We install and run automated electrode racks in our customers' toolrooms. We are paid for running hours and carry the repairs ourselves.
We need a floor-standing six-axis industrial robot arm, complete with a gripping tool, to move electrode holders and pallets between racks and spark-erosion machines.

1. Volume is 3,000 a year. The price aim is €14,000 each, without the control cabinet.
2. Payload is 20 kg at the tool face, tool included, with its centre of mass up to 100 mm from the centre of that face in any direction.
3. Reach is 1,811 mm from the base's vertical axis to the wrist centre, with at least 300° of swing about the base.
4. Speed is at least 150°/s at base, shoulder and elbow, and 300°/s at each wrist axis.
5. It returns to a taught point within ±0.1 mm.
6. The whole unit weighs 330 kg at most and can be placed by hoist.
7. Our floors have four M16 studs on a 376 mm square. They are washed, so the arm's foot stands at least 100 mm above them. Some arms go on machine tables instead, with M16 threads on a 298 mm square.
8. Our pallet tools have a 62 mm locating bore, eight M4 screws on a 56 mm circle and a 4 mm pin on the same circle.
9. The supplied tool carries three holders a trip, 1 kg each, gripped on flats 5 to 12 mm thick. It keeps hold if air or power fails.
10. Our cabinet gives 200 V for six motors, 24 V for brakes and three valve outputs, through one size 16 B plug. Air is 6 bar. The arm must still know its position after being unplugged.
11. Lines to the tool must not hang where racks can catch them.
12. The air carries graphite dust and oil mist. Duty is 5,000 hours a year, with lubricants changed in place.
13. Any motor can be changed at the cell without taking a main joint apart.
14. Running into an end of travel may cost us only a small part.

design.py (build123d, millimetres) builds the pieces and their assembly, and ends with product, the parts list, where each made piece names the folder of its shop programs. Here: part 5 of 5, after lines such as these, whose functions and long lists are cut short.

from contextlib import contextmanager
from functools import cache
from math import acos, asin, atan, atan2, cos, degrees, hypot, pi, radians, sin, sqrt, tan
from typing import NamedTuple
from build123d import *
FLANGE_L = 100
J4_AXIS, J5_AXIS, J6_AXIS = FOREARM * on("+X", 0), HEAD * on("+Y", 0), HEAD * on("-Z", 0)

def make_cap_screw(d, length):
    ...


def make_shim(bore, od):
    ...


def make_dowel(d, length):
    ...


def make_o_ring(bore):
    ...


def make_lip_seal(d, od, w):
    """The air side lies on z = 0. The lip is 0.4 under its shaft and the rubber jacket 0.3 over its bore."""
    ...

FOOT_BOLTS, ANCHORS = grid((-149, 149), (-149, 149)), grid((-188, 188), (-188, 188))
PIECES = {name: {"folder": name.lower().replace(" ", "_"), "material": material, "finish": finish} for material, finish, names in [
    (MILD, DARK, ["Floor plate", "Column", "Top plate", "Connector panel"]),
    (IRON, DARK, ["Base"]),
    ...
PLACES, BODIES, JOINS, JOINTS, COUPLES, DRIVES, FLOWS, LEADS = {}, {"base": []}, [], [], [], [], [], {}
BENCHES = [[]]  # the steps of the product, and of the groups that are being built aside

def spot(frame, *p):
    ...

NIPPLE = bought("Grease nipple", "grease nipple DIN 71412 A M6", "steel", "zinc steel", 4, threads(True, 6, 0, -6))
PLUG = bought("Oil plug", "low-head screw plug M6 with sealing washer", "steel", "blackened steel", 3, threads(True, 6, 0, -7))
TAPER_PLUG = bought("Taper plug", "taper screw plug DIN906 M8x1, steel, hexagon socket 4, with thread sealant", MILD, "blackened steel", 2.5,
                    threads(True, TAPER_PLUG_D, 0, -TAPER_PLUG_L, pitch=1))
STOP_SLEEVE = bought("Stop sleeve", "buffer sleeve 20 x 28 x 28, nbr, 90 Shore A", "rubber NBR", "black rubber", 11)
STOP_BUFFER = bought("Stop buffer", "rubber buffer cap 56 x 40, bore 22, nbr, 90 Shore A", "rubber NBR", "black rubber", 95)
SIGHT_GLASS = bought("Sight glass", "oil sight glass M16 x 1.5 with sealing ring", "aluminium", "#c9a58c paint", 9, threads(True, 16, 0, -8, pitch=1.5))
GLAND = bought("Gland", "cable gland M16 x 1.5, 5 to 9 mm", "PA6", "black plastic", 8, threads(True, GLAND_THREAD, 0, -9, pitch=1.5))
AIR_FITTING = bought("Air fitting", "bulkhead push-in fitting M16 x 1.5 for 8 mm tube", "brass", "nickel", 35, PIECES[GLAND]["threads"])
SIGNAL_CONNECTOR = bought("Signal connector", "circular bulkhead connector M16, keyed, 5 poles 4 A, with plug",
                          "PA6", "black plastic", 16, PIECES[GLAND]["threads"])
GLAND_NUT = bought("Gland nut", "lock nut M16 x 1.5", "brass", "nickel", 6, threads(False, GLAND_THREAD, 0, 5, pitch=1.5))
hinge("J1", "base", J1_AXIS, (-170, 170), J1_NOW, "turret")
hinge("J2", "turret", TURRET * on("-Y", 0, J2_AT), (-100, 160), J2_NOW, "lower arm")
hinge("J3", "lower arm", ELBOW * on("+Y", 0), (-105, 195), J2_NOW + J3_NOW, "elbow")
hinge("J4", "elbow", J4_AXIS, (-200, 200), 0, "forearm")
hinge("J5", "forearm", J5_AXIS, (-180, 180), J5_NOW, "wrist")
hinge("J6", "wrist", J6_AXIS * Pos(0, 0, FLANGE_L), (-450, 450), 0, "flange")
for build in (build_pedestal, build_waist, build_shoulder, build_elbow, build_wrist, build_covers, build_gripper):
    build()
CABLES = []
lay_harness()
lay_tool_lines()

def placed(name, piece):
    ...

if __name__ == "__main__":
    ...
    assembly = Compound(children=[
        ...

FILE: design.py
        *placed("Cap screw M5x35", make_cap_screw(5, 35)),  # Cap screw M5x35
        *placed("Cap screw M6x10", make_cap_screw(6, 10)),  # Cap screw M6x10
        *placed("Cap screw M6x12", make_cap_screw(6, 12)),  # Cap screw M6x12
        *placed("Cap screw M6x20", make_cap_screw(6, 20)),  # Cap screw M6x20
        *placed("Cap screw M6x35", make_cap_screw(6, 35)),  # Cap screw M6x35
        *placed("Cap screw M6x80", make_cap_screw(6, 80)),  # Cap screw M6x80
        *placed("Cap screw M8x16", make_cap_screw(8, 16)),  # Cap screw M8x16
        *placed("Cap screw M8x25", make_cap_screw(8, 25)),  # Cap screw M8x25
        *placed("Cap screw M8x60", make_cap_screw(8, 60)),  # Cap screw M8x60
        *placed("Cap screw M10x35", make_cap_screw(10, 35)),  # Cap screw M10x35
        *placed("Cap screw M10x40", make_cap_screw(10, 40)),  # Cap screw M10x40
        *placed("Cap screw M12x40", make_cap_screw(12, 40)),  # Cap screw M12x40
        *placed("Cap screw M16x40", make_cap_screw(16, 40)),  # Cap screw M16x40
        *placed("Dowel 4x10", make_dowel(4, 10)),  # Dowel 4x10
        *placed("Dowel 6x16", make_dowel(6, 16)),  # Dowel 6x16
        *placed("Dowel 6x20", make_dowel(6, 20)),  # Dowel 6x20
        *placed("Dowel 6x28", make_dowel(6, 28)),  # Dowel 6x28
        *placed("Dowel 10x24", make_dowel(10, 24)),  # Dowel 10x24
        *placed("Dowel 12x30", make_dowel(12, 30)),  # Dowel 12x30
        *placed("Lip seal 55x63x5", make_lip_seal(55, 63, 5)),  # Lip seal 55x63x5
        *placed("Lip seal 58x72x8", make_lip_seal(58, 72, 8)),  # Lip seal 58x72x8
        *placed("Lip seal 80x92x5", make_lip_seal(80, 92, 5)),  # Lip seal 80x92x5
        *placed("Lip seal 80x100x10", make_lip_seal(80, 100, 10)),  # Lip seal 80x100x10
        *placed("Lip seal 85x95x5", make_lip_seal(85, 95, 5)),  # Lip seal 85x95x5
        *placed("Lip seal 100x120x12", make_lip_seal(100, 120, 12)),  # Lip seal 100x120x12
        *placed("Lip seal 126x142x8", make_lip_seal(126, 142, 8)),  # Lip seal 126x142x8
        *placed("Lip seal 168x184x8", make_lip_seal(168, 184, 8)),  # Lip seal 168x184x8
        *placed("Lip seal 186x202x8", make_lip_seal(186, 202, 8)),  # Lip seal 186x202x8
        *placed("O ring 7", make_o_ring(7)),  # O ring 7
        *placed("O ring 50", make_o_ring(50)),  # O ring 50
        *placed("O ring 58", make_o_ring(58)),  # O ring 58
        *placed("O ring 65", make_o_ring(65)),  # O ring 65
        *placed("O ring 75", make_o_ring(75)),  # O ring 75
        *placed("O ring 80", make_o_ring(80)),  # O ring 80
        *placed("O ring 92", make_o_ring(92)),  # O ring 92
        *placed("O ring 95", make_o_ring(95)),  # O ring 95
        *placed("O ring 96", make_o_ring(96)),  # O ring 96
        *placed("O ring 110", make_o_ring(110)),  # O ring 110
        *placed("O ring 117", make_o_ring(117)),  # O ring 117
        *placed("O ring 126", make_o_ring(126)),  # O ring 126
        *placed("O ring 156", make_o_ring(156)),  # O ring 156
        *placed("O ring 172", make_o_ring(172)),  # O ring 172
        *placed("O ring 200", make_o_ring(200)),  # O ring 200
        *placed("O ring 218", make_o_ring(218)),  # O ring 218
        *placed("Shim 25x31", make_shim(25, 31)),  # Shim 25x31
        *placed("Shim 33x40", make_shim(33, 40)),  # Shim 33x40
        *placed("Shim 35x42", make_shim(35, 42)),  # Shim 35x42
        *placed("Shim 70x80", make_shim(70, 80)),  # Shim 70x80
    ])

    product = {
        "name": "Six-axis hollow-wrist industrial robot arm, 20 kg",
        "yearly": 3000,
        "pieces": PIECES,
        "bodies": BODIES,
        "joins": JOINS,
        "joints": JOINTS,
        "couples": COUPLES,
        "drives": DRIVES,
        "tools": [{"on": "Tool flange-1", "at": spot(J6_AXIS, 0, 0, FLANGE_L), "payload_kg": 20}],
        # Rails, all from the controller's cabinet through the base plug, but the last:
        #   motor phases, 200 V from the six-axis amplifier: J1 and J2 13 A (35 A peak), J3 5 A (15 A), J4 to J6 3.5 A (10 A)
        #   brakes, 24 V 3.5 A from the brake outputs; encoders, 5 V 1 A and serial data; valves, 24 V 0.5 A
        #   encoder backup, 6 V from four C cells in the base, spliced in at the base socket
        # Each motor has a screened cable with phases, earth and brake pair, and one with its encoder's pairs; J5 and J6 share a hybrid as far as the wrist connector.
        # The base socket takes the 6 phases of J1 and J2 on its 40 A contacts, the 6 of J3 and J4 on 16 A and the 6 of J5 and J6 on 10 A;
        # 12 brake, 12 data, 2 supply and 5 valve lines are on the signal module.
        # Earth comes in at the base socket: a 4 mm2 wire goes to its own screw in the base, and each motor's earth core bonds the link that it is bolted to.
        # Three controller outputs reach the valves through the signal cable and the valve board.
        # The stop buttons of cabinet and pendant open two contactors ahead of the amplifier, and all six brakes close.
        "cables": CABLES,
        "order": BENCHES[0],  # cables have no steps: they are threaded before their clamps, hoods and lid are screwed down
        "show": [
            {"move": {"J1": -35, "J2": 50, "J3": 55, "J5": -5, "front jaw 1": 3, "front jaw 2": 3}, "seconds": 1.3},
            {"move": {"front jaw 1": -3, "front jaw 2": -3}, "seconds": 0.3},
            {"move": {"J1": -35, "J2": 10, "J3": 20, "J5": -10}, "seconds": 0.8},
            {"move": {"J1": 45, "J2": 30, "J3": 60, "J4": 90, "J5": 20, "J6": 90}, "seconds": 1.3},
            {"move": {"J1": 90, "J2": 70, "J3": 60, "J4": 0, "J5": 10, "J6": 180}, "seconds": 1.2},
            {"move": {"front jaw 1": 3, "front jaw 2": 3}, "seconds": 0.3},
            {"move": {"J1": 0, "J2": 0, "J3": 0, "J5": 0, "J6": 0, "front jaw 1": 0, "front jaw 2": 0}, "seconds": 1.4}],
        "stands": False,
        "mounted": ["Floor plate-1", *[f"Anchor stud-{k + 1}" for k in range(len(ANCHORS))]],
        "spec": {"grams": 295300,
                 "flows": FLOWS},
    }
